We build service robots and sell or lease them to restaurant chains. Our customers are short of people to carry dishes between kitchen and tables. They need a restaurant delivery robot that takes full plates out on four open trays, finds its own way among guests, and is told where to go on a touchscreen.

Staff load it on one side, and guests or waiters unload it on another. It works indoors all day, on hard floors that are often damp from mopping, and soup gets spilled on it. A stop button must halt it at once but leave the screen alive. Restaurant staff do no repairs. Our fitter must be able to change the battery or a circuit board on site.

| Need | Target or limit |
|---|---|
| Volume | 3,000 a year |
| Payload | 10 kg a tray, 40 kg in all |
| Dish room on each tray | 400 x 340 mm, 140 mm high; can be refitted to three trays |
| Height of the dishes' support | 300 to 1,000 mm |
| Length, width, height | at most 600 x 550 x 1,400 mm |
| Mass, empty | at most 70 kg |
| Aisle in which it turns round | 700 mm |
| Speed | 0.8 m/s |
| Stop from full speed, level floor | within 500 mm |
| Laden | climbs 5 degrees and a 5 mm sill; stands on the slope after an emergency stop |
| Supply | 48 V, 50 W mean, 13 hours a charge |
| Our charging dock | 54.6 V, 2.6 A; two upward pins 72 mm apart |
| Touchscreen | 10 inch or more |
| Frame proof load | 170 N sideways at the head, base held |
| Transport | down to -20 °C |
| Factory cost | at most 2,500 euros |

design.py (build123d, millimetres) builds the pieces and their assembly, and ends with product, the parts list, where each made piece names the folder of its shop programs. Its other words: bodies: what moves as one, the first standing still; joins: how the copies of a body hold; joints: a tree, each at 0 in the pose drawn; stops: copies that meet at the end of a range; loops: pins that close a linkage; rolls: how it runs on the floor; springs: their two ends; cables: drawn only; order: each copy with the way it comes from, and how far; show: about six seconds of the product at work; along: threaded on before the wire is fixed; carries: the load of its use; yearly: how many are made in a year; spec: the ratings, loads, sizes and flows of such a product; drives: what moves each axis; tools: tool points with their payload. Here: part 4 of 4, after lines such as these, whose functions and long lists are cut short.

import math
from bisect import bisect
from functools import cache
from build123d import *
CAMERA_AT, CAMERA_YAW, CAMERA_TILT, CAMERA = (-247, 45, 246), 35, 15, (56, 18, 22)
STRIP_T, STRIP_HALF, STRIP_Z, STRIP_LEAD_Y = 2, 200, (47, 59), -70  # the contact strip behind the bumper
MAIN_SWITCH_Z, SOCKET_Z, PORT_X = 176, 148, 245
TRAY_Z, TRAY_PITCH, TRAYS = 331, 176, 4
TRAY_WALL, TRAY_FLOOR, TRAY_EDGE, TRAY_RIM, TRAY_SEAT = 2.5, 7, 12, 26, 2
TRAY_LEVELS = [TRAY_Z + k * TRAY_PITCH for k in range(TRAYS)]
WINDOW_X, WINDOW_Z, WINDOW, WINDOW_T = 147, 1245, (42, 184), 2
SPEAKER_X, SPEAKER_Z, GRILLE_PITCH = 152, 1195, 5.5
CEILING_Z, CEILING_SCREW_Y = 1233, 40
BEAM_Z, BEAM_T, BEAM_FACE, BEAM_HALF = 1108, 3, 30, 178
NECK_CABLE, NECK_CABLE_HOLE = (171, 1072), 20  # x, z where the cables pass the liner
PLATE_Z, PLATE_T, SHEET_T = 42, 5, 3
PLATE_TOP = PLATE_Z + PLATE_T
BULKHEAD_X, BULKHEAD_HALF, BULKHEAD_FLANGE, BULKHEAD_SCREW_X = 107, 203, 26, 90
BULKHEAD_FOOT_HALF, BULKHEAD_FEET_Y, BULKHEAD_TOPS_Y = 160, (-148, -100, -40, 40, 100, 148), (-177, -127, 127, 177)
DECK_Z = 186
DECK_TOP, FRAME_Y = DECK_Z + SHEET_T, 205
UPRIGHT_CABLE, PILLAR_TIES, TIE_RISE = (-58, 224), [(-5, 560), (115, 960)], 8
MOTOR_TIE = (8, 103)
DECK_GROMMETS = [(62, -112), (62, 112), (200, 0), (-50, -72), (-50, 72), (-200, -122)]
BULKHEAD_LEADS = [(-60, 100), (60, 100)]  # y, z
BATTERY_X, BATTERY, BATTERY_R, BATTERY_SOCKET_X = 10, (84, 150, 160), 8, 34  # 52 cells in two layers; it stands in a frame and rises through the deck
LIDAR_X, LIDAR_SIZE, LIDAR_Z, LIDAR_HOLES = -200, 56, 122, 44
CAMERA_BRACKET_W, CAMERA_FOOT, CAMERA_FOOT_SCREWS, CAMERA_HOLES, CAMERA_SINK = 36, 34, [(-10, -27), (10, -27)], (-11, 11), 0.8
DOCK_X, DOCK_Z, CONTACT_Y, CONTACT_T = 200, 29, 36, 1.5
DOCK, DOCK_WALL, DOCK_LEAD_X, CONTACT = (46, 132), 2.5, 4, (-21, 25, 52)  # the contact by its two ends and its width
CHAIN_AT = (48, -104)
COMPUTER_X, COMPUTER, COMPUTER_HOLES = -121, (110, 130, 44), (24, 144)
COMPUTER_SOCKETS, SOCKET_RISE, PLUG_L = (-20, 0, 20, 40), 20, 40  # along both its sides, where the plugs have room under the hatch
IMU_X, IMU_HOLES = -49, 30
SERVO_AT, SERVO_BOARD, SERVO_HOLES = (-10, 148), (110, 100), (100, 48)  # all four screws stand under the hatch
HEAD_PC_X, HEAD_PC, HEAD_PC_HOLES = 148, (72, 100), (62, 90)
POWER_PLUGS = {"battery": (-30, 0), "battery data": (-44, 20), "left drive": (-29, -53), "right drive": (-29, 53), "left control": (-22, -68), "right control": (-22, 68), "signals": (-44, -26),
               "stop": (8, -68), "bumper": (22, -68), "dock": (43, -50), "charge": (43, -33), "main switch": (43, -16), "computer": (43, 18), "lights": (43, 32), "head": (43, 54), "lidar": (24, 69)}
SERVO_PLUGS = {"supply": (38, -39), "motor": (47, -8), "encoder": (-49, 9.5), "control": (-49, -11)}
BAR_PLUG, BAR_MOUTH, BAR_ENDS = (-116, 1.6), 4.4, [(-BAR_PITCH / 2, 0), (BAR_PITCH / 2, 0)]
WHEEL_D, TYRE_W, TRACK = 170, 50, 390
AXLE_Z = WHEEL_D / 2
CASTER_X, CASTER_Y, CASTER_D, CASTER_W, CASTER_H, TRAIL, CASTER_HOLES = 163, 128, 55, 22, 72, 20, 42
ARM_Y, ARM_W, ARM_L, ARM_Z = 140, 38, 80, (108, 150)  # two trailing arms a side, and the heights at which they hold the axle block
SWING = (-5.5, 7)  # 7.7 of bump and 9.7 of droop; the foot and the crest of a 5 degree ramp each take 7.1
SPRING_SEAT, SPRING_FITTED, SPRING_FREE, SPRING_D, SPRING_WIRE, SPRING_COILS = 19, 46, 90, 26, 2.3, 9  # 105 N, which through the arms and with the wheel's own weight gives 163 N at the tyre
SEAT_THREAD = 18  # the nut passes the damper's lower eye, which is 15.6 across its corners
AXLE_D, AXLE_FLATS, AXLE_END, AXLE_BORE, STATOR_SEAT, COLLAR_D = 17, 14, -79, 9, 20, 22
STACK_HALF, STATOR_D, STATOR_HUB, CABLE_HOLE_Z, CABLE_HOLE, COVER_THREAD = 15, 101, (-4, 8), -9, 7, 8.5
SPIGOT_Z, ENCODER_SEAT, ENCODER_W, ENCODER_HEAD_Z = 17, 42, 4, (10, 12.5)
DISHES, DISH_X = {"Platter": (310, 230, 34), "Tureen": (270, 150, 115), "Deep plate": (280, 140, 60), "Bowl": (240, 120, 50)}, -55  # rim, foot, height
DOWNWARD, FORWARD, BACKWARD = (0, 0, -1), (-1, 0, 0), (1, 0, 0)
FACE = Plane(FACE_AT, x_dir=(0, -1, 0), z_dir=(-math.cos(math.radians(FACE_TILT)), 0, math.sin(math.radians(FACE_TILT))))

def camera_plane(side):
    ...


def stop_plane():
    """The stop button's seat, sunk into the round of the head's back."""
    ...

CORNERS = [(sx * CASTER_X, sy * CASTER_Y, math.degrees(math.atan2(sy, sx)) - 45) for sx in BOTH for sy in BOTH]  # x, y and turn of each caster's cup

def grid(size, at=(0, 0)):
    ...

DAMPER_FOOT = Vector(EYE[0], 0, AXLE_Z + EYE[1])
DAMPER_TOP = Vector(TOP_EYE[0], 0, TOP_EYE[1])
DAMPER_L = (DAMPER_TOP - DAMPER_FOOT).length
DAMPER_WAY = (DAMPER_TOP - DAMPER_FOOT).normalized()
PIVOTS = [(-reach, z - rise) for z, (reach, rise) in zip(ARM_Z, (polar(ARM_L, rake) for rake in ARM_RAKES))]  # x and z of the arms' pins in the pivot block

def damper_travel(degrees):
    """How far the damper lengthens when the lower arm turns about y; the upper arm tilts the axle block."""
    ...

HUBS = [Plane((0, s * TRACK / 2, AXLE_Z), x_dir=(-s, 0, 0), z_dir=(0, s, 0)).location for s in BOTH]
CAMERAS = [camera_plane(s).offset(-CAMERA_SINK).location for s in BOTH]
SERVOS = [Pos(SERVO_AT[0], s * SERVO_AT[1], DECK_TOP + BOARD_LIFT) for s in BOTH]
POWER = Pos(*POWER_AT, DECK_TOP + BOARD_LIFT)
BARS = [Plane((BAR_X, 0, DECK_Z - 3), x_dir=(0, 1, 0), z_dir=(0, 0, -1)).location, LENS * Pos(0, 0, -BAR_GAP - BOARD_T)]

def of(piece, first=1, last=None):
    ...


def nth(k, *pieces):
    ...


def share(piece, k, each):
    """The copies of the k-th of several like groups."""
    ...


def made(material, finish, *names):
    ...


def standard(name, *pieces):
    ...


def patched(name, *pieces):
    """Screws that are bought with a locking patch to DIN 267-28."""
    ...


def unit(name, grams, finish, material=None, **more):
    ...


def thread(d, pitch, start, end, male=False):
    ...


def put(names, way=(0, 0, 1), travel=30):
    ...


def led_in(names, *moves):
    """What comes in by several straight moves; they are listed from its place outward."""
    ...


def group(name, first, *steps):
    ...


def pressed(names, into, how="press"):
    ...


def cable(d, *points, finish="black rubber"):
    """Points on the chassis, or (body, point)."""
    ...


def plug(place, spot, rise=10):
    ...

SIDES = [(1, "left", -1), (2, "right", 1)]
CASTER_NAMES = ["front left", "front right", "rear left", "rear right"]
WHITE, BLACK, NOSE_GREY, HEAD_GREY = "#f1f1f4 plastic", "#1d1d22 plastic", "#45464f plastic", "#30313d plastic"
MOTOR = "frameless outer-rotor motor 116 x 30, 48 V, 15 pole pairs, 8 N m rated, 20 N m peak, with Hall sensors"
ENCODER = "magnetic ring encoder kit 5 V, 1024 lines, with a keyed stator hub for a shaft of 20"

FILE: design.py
DAMPER = f"hydraulic coil-over damper, {DAMPER_L:.0f} between eyes, {damper_travel(SWING[1]) - damper_travel(SWING[0]):.0f} stroke"
CASTER = "swivel caster 55 x 22, polyurethane tread, plate 56 x 56, 50 kg"

PIECES = {
    **made("PC-ABS", WHITE, "Left pillar cover", "Right pillar cover", "Left skirt", "Right skirt", "Rear cover"),
    **made("PC-ABS", BLACK, "Left liner", "Right liner", "Tray", "Hatch"),
    **made("PC-ABS", NOSE_GREY, "Deck cover", "Camera panel", "Front cover"),
    **made("PC-ABS", HEAD_GREY, "Upper head shell", "Lower head shell", "Left neck", "Right neck"),
    **made("PC-ABS", "#525669 plastic", "Bezel"),
    **made("ABS", "#e6e3d6 plastic", "Floor pocket", "Axle cover"),
    **made("PC-ABS V0", BLACK, "Dock carrier"),
    **made("acrylic", "#f0604c plastic", "Left reflector", "Right reflector"),
    **made("acrylic", "#58b8d8 plastic", "Indicator lens"),
    **made("acrylic", "#14080c plastic", "Ceiling window"),
    **made("foam", "#687086 plastic", "Bumper"),  # self-skinning polyurethane
    **made("foam", "black plastic", "Battery pad", "Camera gasket", "Display tape"),  # the tape is acrylic foam, adhesive on both faces
    **made("silicone", "#33333a plastic", "Mat"),
    **made("mild steel S235", "black paint", "Bottom plate", "Bulkhead", "Deck", "Left upright", "Right upright", "Lidar bracket", "Camera bracket"),
    **made("mild steel S235", "zinc steel", "Gusset", "Cover bracket", "Battery frame", "Battery strap", "Swing arm", "Clevis", "Head beam"),
    **made("structural steel S355", "zinc steel", "Axle cap"),
    **made("mild steel S235", "#34343c paint", "Tray carrier", "Left rail", "Right rail"),
    **made("aluminium 6061-T6", "aluminium", "Axle block", "Pivot block", "Neck block"),
    **made("aluminium A380", "aluminium", "Caster cup", "Drum", "Hub cover"),
    **made("steel C45", "blackened steel", "Axle"),
    **made("stainless steel 303", "stainless steel", "Pivot pin"),
    **made("spring steel", "red paint", "Spring"),
    **made("brass C260", "brass", "Dock contact"),
    **made("FR4", "green", "Power board", "Servo board", "Light bar"),
    "Stator": unit(MOTOR, 1150, "copper", "steel"),
    "Magnet ring": unit(MOTOR, 520, "steel", "steel"),
    "Encoder head": unit(ENCODER, 12, "green plastic"),
    "Encoder ring": unit(ENCODER, 14, "black plastic"),
    "Tyre": unit("solid honeycomb tyre 170 x 50 for a rim of 128", 430, "black rubber", "rubber"),
    "Key": unit("parallel key DIN 6885 A 5 x 5 x 14", 2.5, "steel", "steel"),
    "Bush": unit("polymer flange bush 10 x 12 x 13", 1, "#d8cf9c plastic", "acetal (POM)"),
    "Damper body": unit(DAMPER, 48, "blackened steel", "steel", threads=[thread(SEAT_THREAD, 1, (0, 0, 13), (0, 0, SPRING_SEAT), True)]),
    "Spring seat": unit(f"spring seat nut M{SEAT_THREAD}x1", 3, "blue paint", "aluminium", threads=[thread(SEAT_THREAD, 1, (0, 0, SPRING_SEAT - 3), (0, 0, SPRING_SEAT))]),
    "Damper rod": unit(DAMPER, 55, "chrome", "steel"),
    "Caster plate": unit(CASTER, 115, "blackened steel", "steel"),
    "Caster fork": unit(CASTER, 100, "blackened steel", "steel"),
    "Caster wheel": unit(CASTER, 75, "#54463e plastic", "TPU"),
    "Battery": unit("lithium-ion battery pack 48 V 14 Ah, 25 A, with protection board, fuse, thermistor and a charge gauge on CAN", 4000, "#2a5aa8 plastic"),
    "Computer": unit("fanless navigation computer 12 V 15 W with CAN, six inputs and an output, USB, Ethernet and WLAN", 750, "aluminium"),
    "Head computer": unit("Android interface computer 12 V 6 W with audio amplifier and heat sink", 110, "green plastic"),
    "Inertial unit": unit("6-axis inertial module 5 V, USB", 15, "black plastic"),
    "Lidar": unit("2D lidar 5 V 2 W, 20 m", 110, "black plastic", threads=[thread(3, 0.5, (x, y, 0), (x, y, 7)) for x, y in grid((LIDAR_HOLES, LIDAR_HOLES))]),
    "Depth camera": unit("stereo depth camera 5 V 2 W, USB", 45, "#24242a plastic", threads=[thread(3, 0.5, (x, 0, -CAMERA[2]), (x, 0, 7 - CAMERA[2])) for x in CAMERA_HOLES]),
    "Ceiling camera": unit("infrared camera module 5 V 1 W, 120 degrees, USB", 25, "black plastic"),
    "Display": unit("11.6 inch 1080p touch display 12 V 5 W, bonded to its cover glass", 720, "#08080a plastic", "glass"),
    "Speaker": unit("loudspeaker 40 mm, 4 ohm 3 W", 35, "black plastic"),
    "Stop button": unit("emergency stop button 16 mm, latching, two normally closed contacts, 24 V 3 A", 25, "#d01c1c plastic", threads=[thread(16, 1, (0, 0, 0), (0, 0, -14), True)]),
    "Main switch": unit("latching push switch 16 mm, short body, sealed to IP67, 60 V 3 A", 18, "stainless steel", threads=[thread(16, 1, (0, 0, 0), (0, 0, -14), True)]),
    "Charge socket": unit("DC panel socket 12 mm, sealed to IP67, 60 V 5 A", 9, "black plastic", threads=[thread(12, 1, (0, 0, 0), (0, 0, -14), True)]),
    "Switch nut": unit("panel nut M16x1", 3, "nickel", "brass", threads=[thread(16, 1, (0, 0, 0), (0, 0, 3))]),
    "Socket nut": unit("panel nut M12x1", 2, "nickel", "brass", threads=[thread(12, 1, (0, 0, 0), (0, 0, 3))]),
    "Contact strip": unit("self-adhesive safety contact strip 12 x 2, normally open, with end resistor 8k2, 24 V 10 mA", 25, "yellow plastic", "rubber"),
    "Grommet": unit("rubber grommet for a hole of 22 in sheet of 3", 2, "black rubber", "rubber"),
    "Plate grommet": unit("rubber grommet for a hole of 14 in plate of 5", 1, "black rubber", "rubber"),
    "Cable tie": unit("cable tie on a self-adhesive mount 18 x 18", 1, "white plastic", "PA6"),
    "Bumper sleeve": unit("flanged steel spacer sleeve 5.5 x 8 x 7", 2, "zinc steel", "steel"),
    "Cable bush": unit("nylon cable bush 6.9 x 5.8 x 5", 0.1, "white plastic", "PA6"),
    "Hatch seal": unit("self-adhesive closed-cell EPDM foam strip 6 x 5, soft", 5, "black rubber", "foam"),  # its ends are butted and glued, high on one side
    "Panel seal": unit("double-sided acrylic foam tape 6 x 1.1", 2, "black rubber", "foam"),
    "Chain lug": unit("ring terminal M4 with static drain chain", 1.5, "#a03030 plastic", "copper"),
    "Notice": unit("printed self-adhesive notice 90 x 60 x 0.5, do not lean on the robot", 3, "yellow plastic"),
    **{name: {"bought": f"melamine {name.lower()}", "material": "melamine", "finish": "white plastic", "prop": True} for name in DISHES},
    **standard("BEARING 6003", "Bearing inner", "Bearing outer"),
    **standard("DIN6799 8", "Pin clip"),
    **standard("CLINCH M5", "Foot nut", "Top nut", "Deck nut", "Gusset nut", "Bracket nut", "Clevis nut"),
    **standard("CLINCH M4", "Cover nut", "Skirt nut", "Front nut", "Rail nut"),
    **standard("ISO2338 4x12", "Neck dowel"),
    **standard("INSERT M3x6", "Hatch insert"),
    **standard("STANDOFF M3x10", "Board post"),
    **standard("STANDOFF M3x6", "Bar post"),
    **standard("STANDOFF M5x6", "Tray seat"),
    **standard("ISO7040 M6", "Damper nut"),
    **standard("ISO4762 M6x50", "Damper bolt"),
    # The other machine screws lock by their nylon patch, and go in dry; cap screws and rail screws take 2 N m.
    **patched("ISO4762 M5x20", "Cap screw"),
    **patched("ISO4762 M5x12", "Cup screw", "Pivot screw", "Neck screw", "Beam screw", "Gusset screw", "Frame screw"),
    **patched("ISO4762 M5x10", "Caster screw", "Battery frame screw", "Deck screw", "Upright screw"),
    **patched("ISO4762 M4x20", "Dock screw"),
    **patched("ISO4762 M4x8", "Underside screw", "Foot screw"),
    **patched("ISO4762 M3x6", "Lidar screw", "Camera screw"),
    **patched("ISO7380 M5x12", "Bumper screw"),
    **patched("ISO7380 M5x10", "Clevis screw"),
    **patched("ISO7380 M5x8", "Strap screw", "Rail screw"),
    **patched("ISO7380 M4x30", "Corner screw"),
    **patched("ISO7380 M4x25", "Skirt screw"),
    **patched("ISO7380 M4x12", "Rear screw"),
    **patched("ISO7380 M4x8", "Front screw", "Carrier screw"),
    **patched("ISO7380 M3x10", "Hub screw"),
    **patched("ISO7380 M3x6", "Board screw", "Head screw", "Nose screw", "Hatch screw", "Liner screw"),
    **patched("ISO7380 M3x5", "Unit screw", "Tray screw"),
    **standard("TAPPING 3.5x13", "Pillar screw", "Shell screw", "Bezel screw"),
    **standard("TAPPING 2.9x9.5", "Contact screw", "Small screw"),
}

BODIES, JOINTS, LOOPS, STOPS, SPRINGS, DRIVES, WHEELS = {"chassis": ["Bottom plate-1"]}, [], [], [], [], [], []
JOINS = [
    *pressed(of("Deck nut", 1, 12) + of("Cover nut", 1, 8) + of("Board post", 1, 14) + of("Bar post", 1, 2), "Deck-1"),
    *pressed(of("Board post", 15, 18), "Head beam-1"),
    *pressed(of("Front nut", 1, 4), "Bulkhead-1"),
    *pressed(of("Hatch insert", 1, 6), "Deck cover-1"),  # set with heat
    *pressed(of("Cable tie", 5, 6), "Deck-1", "glue"),
    *(join for k in range(1, 5) for join in pressed(nth(k, "Bracket nut", "Skirt nut"), f"Cover bracket-{k}")),
    *(join for n in range(1, TRAYS + 1) for k, side, s in SIDES for join in pressed(share("Rail nut", 2 * n - 2 + k, 2), f"{side.title()} rail-{n}")),
    *pressed(["Left reflector-1", "Right reflector-1", "Hatch seal-1", "Panel seal-1"], "Deck cover-1", "glue"), *pressed(["Panel seal-1", *of("Camera gasket", 1, 2)], "Camera panel-1", "glue"),
    ["Left neck-1", "Left liner-1", "glue"], ["Right neck-1", "Right liner-1", "glue"], ["Indicator lens-1", "Lower head shell-1", "glue"],
    ["Ceiling window-1", "Upper head shell-1", "glue"], *pressed(["Display-1", "Bezel-1"], "Display tape-1", "glue"), ["Contact strip-1", "Front cover-1", "glue"], ["Battery pad-1", "Battery strap-1", "glue"],
    *(join for k, name in enumerate(DISHES, 1) for join in ([f"Mat-{k}", f"Tray-{k}", "rests"], [f"{name}-1", f"Mat-{k}", "rests"]))]
ORDER = [{"put": ["Bottom plate-1"]}, put(of("Plate grommet", 1, 2), travel=10)]

for k, side, s in SIDES:
    lower, upper, carrier, wheel, damper, rod = (f"{side} {part}" for part in ("lower arm", "upper arm", "axle block", "wheel", "damper", "damper rod"))
    foot, top, way = (DAMPER_FOOT + Vector(0, s * ARM_Y, 0), DAMPER_TOP + Vector(0, s * ARM_Y, 0), DAMPER_WAY)
    inner, outer, bushes, pins, clips = (share(piece, k, each) for piece, each in (("Bearing inner", 2), ("Bearing outer", 2), ("Bush", 8), ("Pivot pin", 5), ("Pin clip", 5)))
    BODIES[lower], BODIES[upper] = of("Swing arm", 2 * k - 1) + pins[:2] + clips[:2], of("Swing arm", 2 * k) + pins[2:4] + clips[2:4]
    BODIES[carrier] = nth(k, "Axle block", "Axle cap", "Axle", "Key", "Stator", "Encoder head", "Damper bolt", "Damper nut") + bushes[:4] + share("Cable bush", k, 2) + share("Cap screw", k, 4) + inner
    BODIES[wheel] = nth(k, "Drum", "Magnet ring", "Hub cover", "Encoder ring", "Tyre") + share("Hub screw", k, 6) + outer
    BODIES[damper], BODIES[rod] = nth(k, "Damper body", "Spring seat", "Spring"), nth(k, "Damper rod")
    JOINTS += [
        {"name": f"{side} suspension", "type": "hinge", "on": "chassis", "moves": lower, "at": [-ARM_L, s * ARM_Y, ARM_Z[0]], "axis": [0, 1, 0], "range": list(SWING)},  # the wheel droops only where the floor falls away
        {"name": f"{side} lower pin", "type": "hinge", "on": lower, "moves": carrier, "at": [0, s * ARM_Y, ARM_Z[0]], "axis": [0, 1, 0]},
        {"name": f"{side} upper pivot", "type": "hinge", "on": "chassis", "moves": upper, "at": [PIVOTS[1][0], s * ARM_Y, PIVOTS[1][1]], "axis": [0, 1, 0]},
        {"name": f"{side} drive", "type": "hinge", "on": carrier, "moves": wheel, "at": [0, s * TRACK / 2, AXLE_Z], "axis": [0, -1, 0]},
        {"name": f"{side} damper eye", "type": "hinge", "on": carrier, "moves": damper, "at": list(foot), "axis": [0, 1, 0]},
        {"name": f"{side} damper stroke", "type": "slide", "on": damper, "moves": rod, "at": list(foot + way * 45), "axis": list(way)}]
    LOOPS += [{"between": [upper, carrier], "at": [0, s * ARM_Y, ARM_Z[1]], "axis": [0, 1, 0]}, {"between": [rod, "chassis"], "at": list(top), "axis": [0, 1, 0]}]
    STOPS += [{"joint": f"{side} suspension", "at": end, "between": nth(k, "Damper rod", "Damper body")} for end in SWING]
    SPRINGS.append({"copy": f"Spring-{k}", "from": [damper, list(foot + way * SPRING_SEAT)], "to": [rod, list(foot + way * (SPRING_SEAT + SPRING_FITTED))]})
    DRIVES.append({"joint": f"{side} drive", "by": nth(k, "Stator", "Magnet ring"), "rated": 8, "peak": 20, "speed": 540, "brake": False})
    WHEELS.append([f"{side} drive", f"Tyre-{k}"])
    JOINS += [*pressed(share("Foot nut", k, 6) + share("Top nut", k, 4), f"Bulkhead-{k}"), *pressed(share("Tray seat", k, 12), f"{side.title()} upright-1"),
              *pressed(bushes[:4], f"Axle block-{k}"), *pressed(bushes[4:], f"Pivot block-{k}"), *pressed(share("Clevis nut", k, 2), f"Clevis-{k}"), nth(k, "Neck dowel", "Neck block") + ["press"],
              *pressed(inner[:1] + nth(k, "Key"), f"Axle-{k}"), [outer[0], f"Drum-{k}", "press"], [outer[1], f"Hub cover-{k}", "press"],
              *pressed(share("Gusset nut", k, 2), f"Gusset-{k}"), *pressed(share("Cable tie", k, 2), f"{side.title()} upright-1", "glue"), *pressed(nth(k, "Stator") + share("Cable bush", k, 2), f"Axle-{k}", "glue"),
              *pressed(nth(k, "Magnet ring", "Tyre"), f"Drum-{k}", "glue"), nth(k, "Encoder ring", "Hub cover") + ["glue"], nth(k, "Encoder head", "Axle") + ["glue"],
              [f"Notice-{k}", f"{side.title()} pillar cover-1", "glue"]]
    ORDER += [group(f"bulkhead {k}", f"Bulkhead-{k}", put(share("Foot nut", k, 6), travel=5), put(share("Top nut", k, 4), DOWNWARD, 5), *[put(of("Front nut", 1, 4) + of("Grommet", 11, 12), BACKWARD, 8)] * (k == 1)), put([f"@bulkhead {k}"])]
ORDER += [put(of("Frame screw", 1, 12), DOWNWARD, 15), put(["Battery frame-1"]), put(of("Battery frame screw", 1, 4), travel=15),
          put(of("Caster cup", 1, 4), travel=40), put(of("Cup screw", 1, 12), DOWNWARD, 15)]

for k, side, s in SIDES:
    out, inward, inner, outer = (0, s, 0), (0, -s, 0), share("Bearing inner", k, 2), share("Bearing outer", k, 2)
    bushed = lambda name, bushes: group(f"{side} {name.lower()}", f"{name}-{k}", put(bushes[:2], (0, 1, 0), 15), put(bushes[2:], (0, -1, 0), 15))
    ORDER += [
        group(f"{side} drum", f"Drum-{k}", put([inner[0], outer[0]], out, 50), put(nth(k, "Magnet ring"), out, 45), put(nth(k, "Tyre"), out, 55)),
        group(f"{side} hub cover", f"Hub cover-{k}", put([inner[1], outer[1]], inward, 15), put(nth(k, "Encoder ring"), inward, 10)),
        group(f"{side} motor", f"Axle-{k}", put(nth(k, "Key"), travel=10), put(of("Cable bush", 2 * k - 1), (s, 0, 0), 10), put(of("Cable bush", 2 * k), (-s, 0, 0), 10),
              put(nth(k, "Stator"), out, 50), put(nth(k, "Encoder head"), out, 20),
              put([f"@{side} drum"], inward, 110), put([f"@{side} hub cover"], out), put(share("Hub screw", k, 6), out, 15)),  # a sleeve through the drum's back presses the inner ring home; the cover slides on
        {"group": f"{side} strut", "steps": [{"put": nth(k, "Damper body", "Damper rod")}, put(nth(k, "Spring"), -DAMPER_WAY, 80), put(nth(k, "Spring seat"), -DAMPER_WAY)]},
        group(f"{side} clevis", f"Clevis-{k}", put(share("Clevis nut", k, 2), FORWARD, 5)), bushed("Axle block", share("Bush", 2 * k - 1, 4)), bushed("Pivot block", share("Bush", 2 * k, 4)),
        group(f"{side} running gear", f"@{side} axle block", put([f"@{side} strut"], DAMPER_WAY), put(nth(k, "Damper bolt"), out, 55), put(nth(k, "Damper nut"), inward, 10),
              put(share("Swing arm", k, 2), FORWARD, 40), put([f"@{side} pivot block"], FORWARD, 40), put([f"@{side} clevis"], BACKWARD, 40), put(share("Pivot pin", k, 5), out, 55), put(share("Pin clip", k, 5), travel=15),
              put([f"@{side} motor"], DOWNWARD, 120), put(nth(k, "Axle cap"), DOWNWARD, 10), put(share("Cap screw", k, 4), DOWNWARD, 25)),
        put([f"@{side} running gear"], out, 130), put(share("Pivot screw", k, 2), FORWARD, 15), put(share("Clevis screw", k, 2), BACKWARD, 12)]

for k, (name, (x, y, turn)) in enumerate(zip(CASTER_NAMES, CORNERS), 1):
    BODIES[f"{name} fork"], BODIES[f"{name} roller"] = nth(k, "Caster fork"), nth(k, "Caster wheel")
    JOINTS += [{"name": f"{name} swivel", "type": "hinge", "on": "chassis", "moves": f"{name} fork", "at": [x, y, 61], "axis": [0, 0, 1]},
               {"name": f"{name} roll", "type": "hinge", "on": f"{name} fork", "moves": f"{name} roller", "at": [x + TRAIL, y, CASTER_D / 2], "axis": [0, -1, 0]}]
    WHEELS.append([f"{name} roll", f"Caster wheel-{k}"])
    ORDER += [put(nth(k, "Caster plate", "Caster fork", "Caster wheel"), DOWNWARD, 80), put(share("Caster screw", k, 4), DOWNWARD, 75)]

ORDER += [
    put(["Floor pocket-1", *of("Axle cover", 1, 2), "Chain lug-1"], DOWNWARD, 35), put(of("Underside screw", 1, 13), DOWNWARD, 12),
    group("dock", "Dock carrier-1", put(of("Dock contact", 1, 2), DOWNWARD, 10), put(of("Contact screw", 1, 4), DOWNWARD, 12)), put(["@dock"], DOWNWARD), put(of("Dock screw", 1, 2), DOWNWARD, 25),
    *(step for k, way in enumerate([(0, 1, 0), (0, -1, 0), FORWARD, FORWARD], 1)
      for step in (group(f"bracket {k}", f"Cover bracket-{k}", put(nth(k, "Bracket nut"), travel=5), put(nth(k, "Skirt nut"), way, 5)), put([f"@bracket {k}"], travel=50))), put(of("Frame screw", 13, 16), DOWNWARD, 15),
    group("lidar", "Lidar bracket-1", put(["Lidar-1"]), put(of("Lidar screw", 1, 4), DOWNWARD, 10)), put(["@lidar"], travel=60), put(of("Strap screw", 5, 8), travel=12),
    group("chin", "Front cover-1", put(["Contact strip-1"], FORWARD, 60)), put(["@chin"], FORWARD, 160), put(of("Front screw", 1, 4), FORWARD, 12),
    put(["Bumper-1"], FORWARD, 120), put(of("Bumper sleeve", 1, 4), DOWNWARD, 25), put(of("Bumper screw", 1, 4), DOWNWARD, 25),
    group("deck", "Deck-1", put(of("Deck nut", 1, 4) + ["Cover nut-1"], (0, 1, 0), 5), put(of("Deck nut", 5, 8) + ["Cover nut-2"], (0, -1, 0), 5), put(of("Cover nut", 3, 8), FORWARD, 5),
          put(of("Deck nut", 9, 12) + of("Board post", 1, 14) + of("Cable tie", 5, 6), DOWNWARD, 12), put(of("Bar post", 1, 2), travel=8),
          put(of("Grommet", 1, 6), travel=8), put(["Light bar-1"], DOWNWARD, 10), put(of("Board screw", 17, 18), DOWNWARD, 10)),
    put(["@deck"], travel=130), put(of("Deck screw", 1, 4), travel=12),
    *(step for k, side, s in SIDES for step in (group(f"{side} gusset", f"Gusset-{k}", put(share("Gusset nut", k, 2), (0, -s, 0), 5)), put([f"@{side} gusset"], travel=100))), put(of("Gusset screw", 1, 4), travel=15),
    put(of("Camera bracket", 1, 2)), put(of("Unit screw", 1, 4), travel=8), *(step for k, side, s in SIDES for step in (put(nth(k, "Depth camera"), camera_plane(s).z_dir), put(share("Camera screw", k, 2), -camera_plane(s).z_dir, 8))),
    put(["Power board-1", "Inertial unit-1"], travel=60), put(of("Board screw", 1, 6) + of("Board screw", 15, 16), travel=10),
    group("tail", "Rear cover-1", put(["Main switch-1", "Charge socket-1"], BACKWARD, 25), put(["Switch nut-1", "Socket nut-1"], FORWARD, 22)), put(["@tail"], BACKWARD, 80), put(of("Rear screw", 1, 4) + of("Corner screw", 1, 2), BACKWARD, 45),
    group("nose", "Deck cover-1", put(["Left reflector-1", "Right reflector-1"], FORWARD, 15), put(of("Hatch insert", 1, 6), travel=40)), put(["@nose"], travel=150), put(of("Nose screw", 1, 4), travel=100),
    group("panel", "Camera panel-1", *(put(nth(k, "Camera gasket"), BACKWARD, 10) for k, side, s in SIDES)), put(["Panel seal-1"], (-1, 0, 1), 40), put(["@panel"], (-2, 0, 1), 80)]
for k, side, s in SIDES:
    out, inward, hand = (0, s, 0), (0, -s, 0), side.title()
    ORDER += [group(f"{side} upright", f"{hand} upright-1", put(share("Tray seat", k, 12), out, 8), put(of("Grommet", 6 + k) + share("Cable tie", k, 2), out, 8)), put([f"@{side} upright"], out),
              put(share("Upright screw", k, 4) + share("Gusset screw", 2 + k, 2), out, 15),
              group(f"{side} liner", f"{hand} liner-1", put([f"{hand} neck-1"], inward)), led_in([f"@{side} liner"], (0, -s * 30, 0), (0, 0, 800)), put(share("Liner screw", k, 2), inward, 10),
              group(f"{side} neck block", f"Neck block-{k}", put(nth(k, "Neck dowel"), travel=10)), put([f"@{side} neck block"], (0, -s, 1), 90), put(share("Neck screw", k, 2), out, 20)]
ORDER += [  # the head is set on its blocks open; the pillars' cables are led up the necks and plugged in before the crown goes on
    group("face", "Bezel-1", put(["Display tape-1"], FACE.z_dir), put(["Display-1"], FACE.z_dir)),
    group("beam", "Head beam-1", put(of("Board post", 15, 18), DOWNWARD, 12), put(of("Grommet", 9, 10), travel=8),
          put(["@face"], FACE.z_dir, 40), put(of("Bezel screw", 1, 4), -FACE.z_dir, 20), put(["Head computer-1"], travel=20), put(of("Head screw", 1, 4), travel=10)),
    group("indicator", "Indicator lens-1", put(["Light bar-2"], FORWARD, 15), put(of("Small screw", 1, 2), FORWARD, 12)),
    group("crown", "Upper head shell-1", put(["Ceiling window-1"]), put(["Ceiling camera-1"], DOWNWARD, 80), put(of("Small screw", 3, 4), DOWNWARD, 12),
          put(["Stop button-1"], stop_plane().z_dir, 40), put(["Switch nut-2"], -stop_plane().z_dir, 35)),
    group("head", "Lower head shell-1", put(["@beam"], travel=130), put(of("Shell screw", 1, 4), travel=15), put(["@indicator"], travel=70)),
    put(["@head"], travel=60), put(of("Beam screw", 1, 4), travel=15),
    *(step for k, side, s in SIDES for step in (put(nth(k, "Speaker"), (0, -s, 0)), put(of("Head screw", 3 + 2 * k, 4 + 2 * k), (0, -s, 0), 10))),
    put(["@crown"], FACE.y_dir, 120), put(of("Shell screw", 5, 8), DOWNWARD, 175)]
for k, side, s in SIDES:
    out, hand = (0, s, 0), side.title()
    ORDER += [put([f"{hand} skirt-1"], out, 60), put(share("Skirt screw", k, 2), out, 35), put(nth(k, "Foot screw"), DOWNWARD, 12), put(nth(2 + k, "Corner screw"), BACKWARD, 45),
              put([f"{hand} pillar cover-1"], out, 50), led_in(share("Pillar screw", k, 6), (0, -s * 48, 0), (-420, 0, 0)), put(nth(k, "Notice"), out)]
ORDER += [
    led_in(["Computer-1"], (0, 0, 14), (60, 0, 0), (0, 0, 174), (-400, 0, 0)), led_in(of("Unit screw", 5, 8), (0, 0, 180), (-400, 0, 0)),
    *(led_in(nth(k, "Servo board"), (0, 0, 10), (0, -s * 30, 0), (0, 0, 150), (-400, 0, 0)) for k, side, s in SIDES), led_in(of("Board screw", 7, 14), (0, 0, 170), (-400, 0, 0)),
    led_in(["Battery-1"], (0, 0, 250), (-400, 0, 0)), group("strap", "Battery strap-1", put(["Battery pad-1"], DOWNWARD, 20)), led_in(["@strap"], (0, 0, 180), (-400, 0, 0)), led_in(of("Strap screw", 1, 4), (0, 0, 180), (-400, 0, 0)),
    *(led_in([name], (0, 0, 70), (-480, 0, 0)) for name in ("Hatch seal-1", "Hatch-1")), put(of("Hatch screw", 1, 6), travel=12)]
for n in range(1, TRAYS + 1):  # from the lowest tray up, so that a driver stands over every screw
    for k, side, s in SIDES:
        ORDER += [group(f"{side} rail {n}", f"{side.title()} rail-{n}", put(share("Rail nut", 2 * n - 2 + k, 2), DOWNWARD, 5)), put([f"@{side} rail {n}"], (0, -s, 0)),
                  put(share("Rail screw", (k - 1) * TRAYS + n, 2), (0, -s, 0), 12)]
    ORDER += [led_in(nth(n, "Tray carrier"), (0, 0, 40), (-520, 0, 0)), put(share("Carrier screw", n, 4), travel=12),
              led_in(nth(n, "Tray"), (0, 0, 30), (-520, 0, 0)), put(share("Tray screw", n, 4), travel=12), led_in(nth(n, "Mat"), (0, 0, 30), (-520, 0, 0))]
ORDER.append(led_in([f"{name}-1" for name in DISHES], (0, 0, 30), (-520, 0, 0)))


def power(name, rise=10):
    return plug(POWER, POWER_PLUGS[name], rise)


def swung(before, corner, after, radius):
    """The start, middle and end of the bend that a cable takes round a corner."""
    here = Vector(corner)
    back, on = (Vector(before) - here).normalized(), (Vector(after) - here).normalized()
    half = math.radians(back.get_angle(on)) / 2
    return [tuple(here + shift) for shift in (back * radius / math.tan(half), (back + on).normalized() * (radius / math.sin(half) - radius), on * radius / math.tan(half))]


def arch(start, end, top, radius):
    """Straight up, across at the height top, and down into a plug."""
    a, b = (*start[:2], top), (*end[:2], top)
    return [start, *swung(start, a, b, radius), *swung(a, b, end, radius), end]

def socket(side, n, radius, way=(1, 0, 1)):
    """Into a socket on the navigation computer's side: a bend from that way, then straight for the plug's length."""
    mouth = Vector(COMPUTER_X + COMPUTER_SOCKETS[n], side * (COMPUTER[1] / 2 + 1), DECK_TOP + SOCKET_RISE)
    corner = mouth + Vector(0, side * (PLUG_L + radius), 0)
    return [*swung(corner + Vector(way), corner, mouth, radius), tuple(mouth + Vector(0, side * PLUG_L / 2, 0)), tuple(mouth)]


def bar_plug(place, out=0):
    """At the mouth of a light bar's socket, which faces the long edge."""
    return plug(place, (BAR_PLUG[0], BAR_PLUG[1] + BAR_MOUTH + out), 2.8)


def up_pillar(s, shift=0):
    """From the deck through the upright's grommet, up its channel through both ties, and through the neck into the head."""
    (x, z), (top_x, top_z), tied = UPRIGHT_CABLE, NECK_CABLE, s * (FRAME_Y + SHEET_T + TIE_RISE)
    low, high = ([(tie_x + shift + lean, tied, tie_z + 10 * lean) for lean in (-1, 1)] for tie_x, tie_z in PILLAR_TIES)
    return [(x + shift, s * 185, z), (x + shift, s * 206, z), (x + shift, s * 221, z + 18), (shift - 40, s * 221, 340), *low, (shift + 60, s * 221, 740), *high,
            (top_x - 6 + shift, s * 221, top_z - 30), (top_x + shift / 2, s * 204, top_z + shift), (top_x - 3 + shift / 2, s * 180, 1089 + shift), (top_x + shift / 2, s * 160, BEAM_Z - 8), (top_x + shift, s * 143, BEAM_Z + 12)]


def from_nose(s, shift=0):
    """Through the front bulkhead's grommet, and up through the deck's."""
    (y, z), (x, top_y) = BULKHEAD_LEADS[1], DECK_GROMMETS[4]
    return [(-BULKHEAD_X - 18, s * (y - 4) + shift, z), (-BULKHEAD_X, s * y + shift, z), (-BULKHEAD_X + 22, s * (y + 3) + shift, z + 8), (x - 6, s * top_y + shift, 160), (x, s * top_y + shift, DECK_Z + 1)]


# Supply rails
#   48 V battery: 41 to 54.6 V, 14 Ah, 25 A, with its own protection. Its minus is bonded to the deck.
#   48 V drives: each has a 15 A fuse and a soft-starting MOSFET switch on the power board. A servo board draws 0.3 A cruising, 2.7 A at 8 N m and 0.8 m/s, and is limited to 10 A.
#     The motor gives 2.5 N m an ampere: 3.2 A a phase rated, 8 A at its peak. Phases are 0.75 mm2, the drives' leads 1.5 mm2, the battery's 2.5 mm2.
#   48 V control: a 5 A fuse and a third soft switch, which the main switch only commands; it feeds the converters, and the controller, relay and holding current on each servo board.
#   12 V base, 2 A: navigation computer, depth cameras, slot light, stop circuit, and the lidar's 5 V converter (0.4 A). 12 V head, 1.6 A: head computer, display, speakers, ceiling camera, indicator.
#   Charge, 54.6 V 2.6 A from the dock or the mains adapter: each comes in through its own diode, so the dock's contacts are dead while the adapter is in. The computer reads both, and the pack's gauge on CAN.
#   Run time: 672 Wh give 13.4 hours at 50 W, and nearly 15 at the 45 W reckoned here. The units and relays are rated 37 W together and draw about 31 in service, 34 from the pack; the drives take 22 W laden at full speed and run half the time.
# Stop circuit: the button's two closed contacts are two channels of opposite polarity, each with its own latch; the computer compares them, and resets them only at a touch on the screen. The computers stay on.
#   Channel B drops RUN. Each drive then brakes at 0.8 m/s2 with 65 N at the most: 1 s and 400 mm from full speed, 1.4 s laden down the ramp. The empty robot's rear casters would lift at 145 N for both.
#   After 2 s gates on the servo boards shut out the controllers, and channel A opens both drive switches, with no processor taking part. The adapter in its socket trips channel A.
#   A direct current from the control rail then holds each wheel with 5 N m: 118 N together, against the 88 N of the laden robot on 5 degrees. It takes 52 W, so the controller lets go on the level.
#   The bumper's strip has its own supervised input. Its first touch trips channel B; the computer resets that, and the drives run only in reverse until it is clear. The screen frees the wheels in any state.
#   Switched off, a relay on each servo board shorts the windings at any speed. There is no mechanical brake, so it then creeps 0.2 m/s laden on the ramp, and is parked on the level. There is no fan.
# Motors, encoders and Hall sensors: one servo board each, by one cable of 3 + 8 cores, the eight in a screen, through the hollow axle; it forks at both ends. The wheel comes off with it, unplugged under the hatch.
# CAN joins the computer, the battery and both servo boards on the power board. Lidar, depth cameras and inertial unit: USB on the navigation computer. Sockets of one type carry the same voltages on the same pins.
# Display, speakers, ceiling camera and indicator: on the head computer. Its 12 V and the stop button's four cores climb the left pillar, its Ethernet the right.
LIDAR_BACK, PACK_X, PACK_Z = LIDAR_X + LIDAR_SIZE / 2, BATTERY_X + BATTERY_SOCKET_X, PLATE_TOP + BATTERY[2] + 10
CABLES = [
    cable(7, *arch((PACK_X, -4, PACK_Z), power("battery"), 252, 22), finish="red rubber"),
    cable(3, (PACK_X, 8, PACK_Z), (PACK_X + 1, 8, PACK_Z + 9), (60, 14, 238), power("battery data", 26), power("battery data")),
    cable(4, (LIDAR_BACK, 0, 132), (-152, 12, 126), *from_nose(1, -2), (-51, 76, 214), (-58, 96, 238), (-76, 117, 234), *socket(1, 2, 14)),
    cable(3, (LIDAR_BACK, 10, 132), (-154, 22, 126), *from_nose(1, 2), (-36, 78, 222), (70, 84, 240), (125, 76, 240), power("lidar", 24), power("lidar")),
    cable(3, (-258, STRIP_LEAD_Y, 53), (-245, STRIP_LEAD_Y, 55), (-236, -72, 80), (-170, -66, 98), *from_nose(-1), (-36, -74, 222), (60, -78, 244), (124, -76, 243), power("bumper", 26), power("bumper")),
    cable(3, bar_plug(BARS[0]), bar_plug(BARS[0], 12), (-204, -120, 181), (-198, -121, 190), (-190, -108, 218), (-160, -76, 240), (-60, -30, 244), (60, 30, 247), (140, 32, 243), power("lights", 26), power("lights")),
    cable(5, power("computer"), power("computer", 26), (135, 0, 251), (40, -50, 251), (-50, -104, 249), (-92, -122, 237), *socket(-1, 1, 17)),
    cable(4.5, power("signals"), power("signals", 22), (56, -42, 235), (-20, -102, 239), (-52, -120, 235), *socket(-1, 3, 15)),
    cable(3, (IMU_X, 0, DECK_TOP + 11), (IMU_X, -3, 214), (IMU_X - 4, -30, 230), (-62, -88, 234), (-80, -114, 230), *socket(-1, 2, 11)),
    cable(3, (PORT_X - 15, 0, MAIN_SWITCH_Z), (212, 0, MAIN_SWITCH_Z), (203, 3, 187), (198, 0, 220), (180, -10, 234), power("main switch", 24), power("main switch"), finish="red rubber"),
    cable(4, (PORT_X - 20, 0, SOCKET_Z), (212, 0, SOCKET_Z + 2), (198, 1, 168), (196, 2, 187), (193, -8, 218), (178, -24, 232), power("charge", 22), power("charge")),
    cable(6, power("head"), power("head", 28), (140, 30, 256), (70, -40, 254), (-20, -112, 248), (-50, -155, 232), *up_pillar(-1, -2), (165, -110, 1135), (HEAD_PC_X, -62, 1130), (HEAD_PC_X, -48, 1125)),
    cable(4, power("stop"), power("stop", 26), (106, -78, 243), (50, -102, 246), (-10, -128, 246), (-46, -160, 234), *up_pillar(-1, 3), (185, -90, 1150), (198, -20, 1178), tuple((stop_plane().location * Pos(0, 0, -34)).position), finish="red rubber"),
    cable(6, *socket(1, 3, 0)[:1:-1], (-79, 138, 215), (-66, 166, 222), *up_pillar(1), (165, 110, 1135), (HEAD_PC_X, 62, 1130), (HEAD_PC_X, 48, 1125)),
    cable(3, (HEAD_PC_X - 30, 0, 1126), (110, 0, 1150), (88, 0, 1168), tuple((FACE.location * Pos(0, 0, -13)).position)),
    cable(3, (HEAD_PC_X + 30, 10, 1126), (180, 14, 1170), (160, 6, 1205), (WINDOW_X, 0, CEILING_Z - 6.6)),
    cable(3, (HEAD_PC_X + 30, -15, 1126), (196, -40, 1150), (220, -72, 1187), (234, -104, 1198), bar_plug(BARS[1], 12), bar_plug(BARS[1])),
    cable(3, power("battery"), power("battery", 20), (BULKHEAD_SCREW_X + 14, -40, 230), (BULKHEAD_SCREW_X + 12, -108, 218), (BULKHEAD_SCREW_X, BULKHEAD_TOPS_Y[1], DECK_TOP + 5), finish="green rubber"),
    cable(2, (CHAIN_AT[0], CHAIN_AT[1] + 17, PLATE_Z - 2), (CHAIN_AT[0], CHAIN_AT[1] + 25, 32), (CHAIN_AT[0], CHAIN_AT[1] + 27, 6), (CHAIN_AT[0] + 14, CHAIN_AT[1] + 27, 1), finish="steel")]  # a link chain
for k, side, s in SIDES:
    servo = lambda name, rise=10: plug(SERVOS[k - 1], SERVO_PLUGS[name], rise)
    hub = lambda *spots: [(f"{side} axle block", tuple((HUBS[k - 1] * Pos(x, y, z)).position)) for x, y, z in spots]
    camera = lambda x, z: tuple((CAMERAS[k - 1] * Pos(-s * x, 0, z)).position)
    fork, (tie_x, tie_y), (grommet_x, grommet_y) = (0, 0, -34), MOTOR_TIE, DECK_GROMMETS[k - 1]
    into_bore = lambda way: [*swung((way * 20, 0, CABLE_HOLE_Z + 1), (way * 1.9, 0, CABLE_HOLE_Z + 1), (way * 1.9, 0, -20), 7.5), (way * 1.9, 0, -24), fork]
    CABLES += [
        cable(3.5, *hub((-30, 0, -7), (-18, 0, -7.6), *into_bore(-1)), finish="red rubber"),  # three loose cores of 1.6
        cable(3.3, *hub((23, 0, ENCODER_HEAD_Z[0]), (23, 0, 3), (19, 0, -5), *into_bore(1))),  # eight of 0.9, in a foil screen
        cable(6.5, *hub(fork, (0, 0, -56), (0, 0, AXLE_END)), (-5, s * 97, 91), (-22, s * 89, 112), (-36, s * 92, 146), (-20, s * 100, 173), (tie_x, s * tie_y, DECK_Z - TIE_RISE),
              (grommet_x - 24, s * 107, 173), (grommet_x - 7, s * 109, 177), (grommet_x + 2, s * 110, 191), *arch((grommet_x + 5, s * 108, 210), servo("motor"), 250, 20)),
        cable(3.3, servo("motor"), servo("motor", 26), (-10, s * SERVO_AT[1] + 12, 232), servo("encoder", 24), servo("encoder")),
        cable(6, *arch(power(f"{side} drive"), servo("supply"), 241, 21), finish="red rubber"),
        cable(4, power(f"{side} control"), power(f"{side} control", 24), (74, s * 96, 238), (-30, s * SERVO_AT[1] - 14, 238), servo("control", 24), servo("control")),
        cable(3, camera(23, -CAMERA[2]), camera(23, -34), (-195, s * 42, 238), (-178, s * 92, 238), (-162, s * 114, 230), *socket(s, 0, 11, (-1, 0, 1))),
        cable(3, (DOCK_X + DOCK_LEAD_X, s * CONTACT_Y, DOCK_Z), (DOCK_X + DOCK_LEAD_X, s * CONTACT_Y, 70), (200, s * 5 - 12, 140), (200 + s * 2, -4.5, 187), (198, -18 + s * 3, 218), (180, -40 + s * 2, 233), power("dock", 22), power("dock"),
              finish="red rubber" if s < 0 else "black rubber"),
        *(cable(1.5, (HEAD_PC_X + 12 + dx, s * 42, 1129), (165 + dx, s * 80, 1160), (158 + dx, s * 135, 1190), (SPEAKER_X + dx, s * (BEAM_HALF - BEAM_T - 19), SPEAKER_Z), finish=colour)
          for dx, colour in ((-2, "red rubber"), (2, "black rubber")))]

product = {
    "name": "Restaurant delivery robot",
    "yearly": 3000,
    "pieces": PIECES,
    "bodies": BODIES,
    "joins": JOINS,
    "joints": JOINTS,
    "loops": LOOPS,
    "stops": STOPS,
    "springs": SPRINGS,
    "drives": DRIVES,
    "rolls": {"along": [-1, 0, 0], "wheels": WHEELS},
    "tools": [{"on": f"Tray-{k}", "at": [0, 0, z + TRAY_FLOOR], "payload_kg": 10} for k, z in enumerate(TRAY_LEVELS, 1)],
    "carries": [{"on": [f"Tray-{k}"], "newtons": 100} for k in range(1, TRAYS + 1)],
    "cables": CABLES,
    "order": ORDER,
    "show": [
        {"light": True, "seconds": 0.5},
        {"move": {"roll": 600}, "seconds": 2},
        {"move": {"left suspension": -3.5, "right suspension": -3.5}, "seconds": 0.4},
        {"move": {"left suspension": 0, "right suspension": 0}, "seconds": 0.4},
        {"move": {f"{name} swivel": 180 for name in CASTER_NAMES}, "seconds": 1},
        {"move": {"roll": 0}, "seconds": 2}],
    "spec": {"size": [527, 500, 1266], "grams": 63000, "volts": 48, "watts": 50, "run_hours": 13,
             "loads": [{"on": "Head beam-1", "newtons": 170, "way": [0, 1, 0], "at": [HEAD_PC_X, 0, BEAM_Z]}]},  # the frame's proof load, with the base held; standing free it tips at about 80 N empty and 125 N laden
}
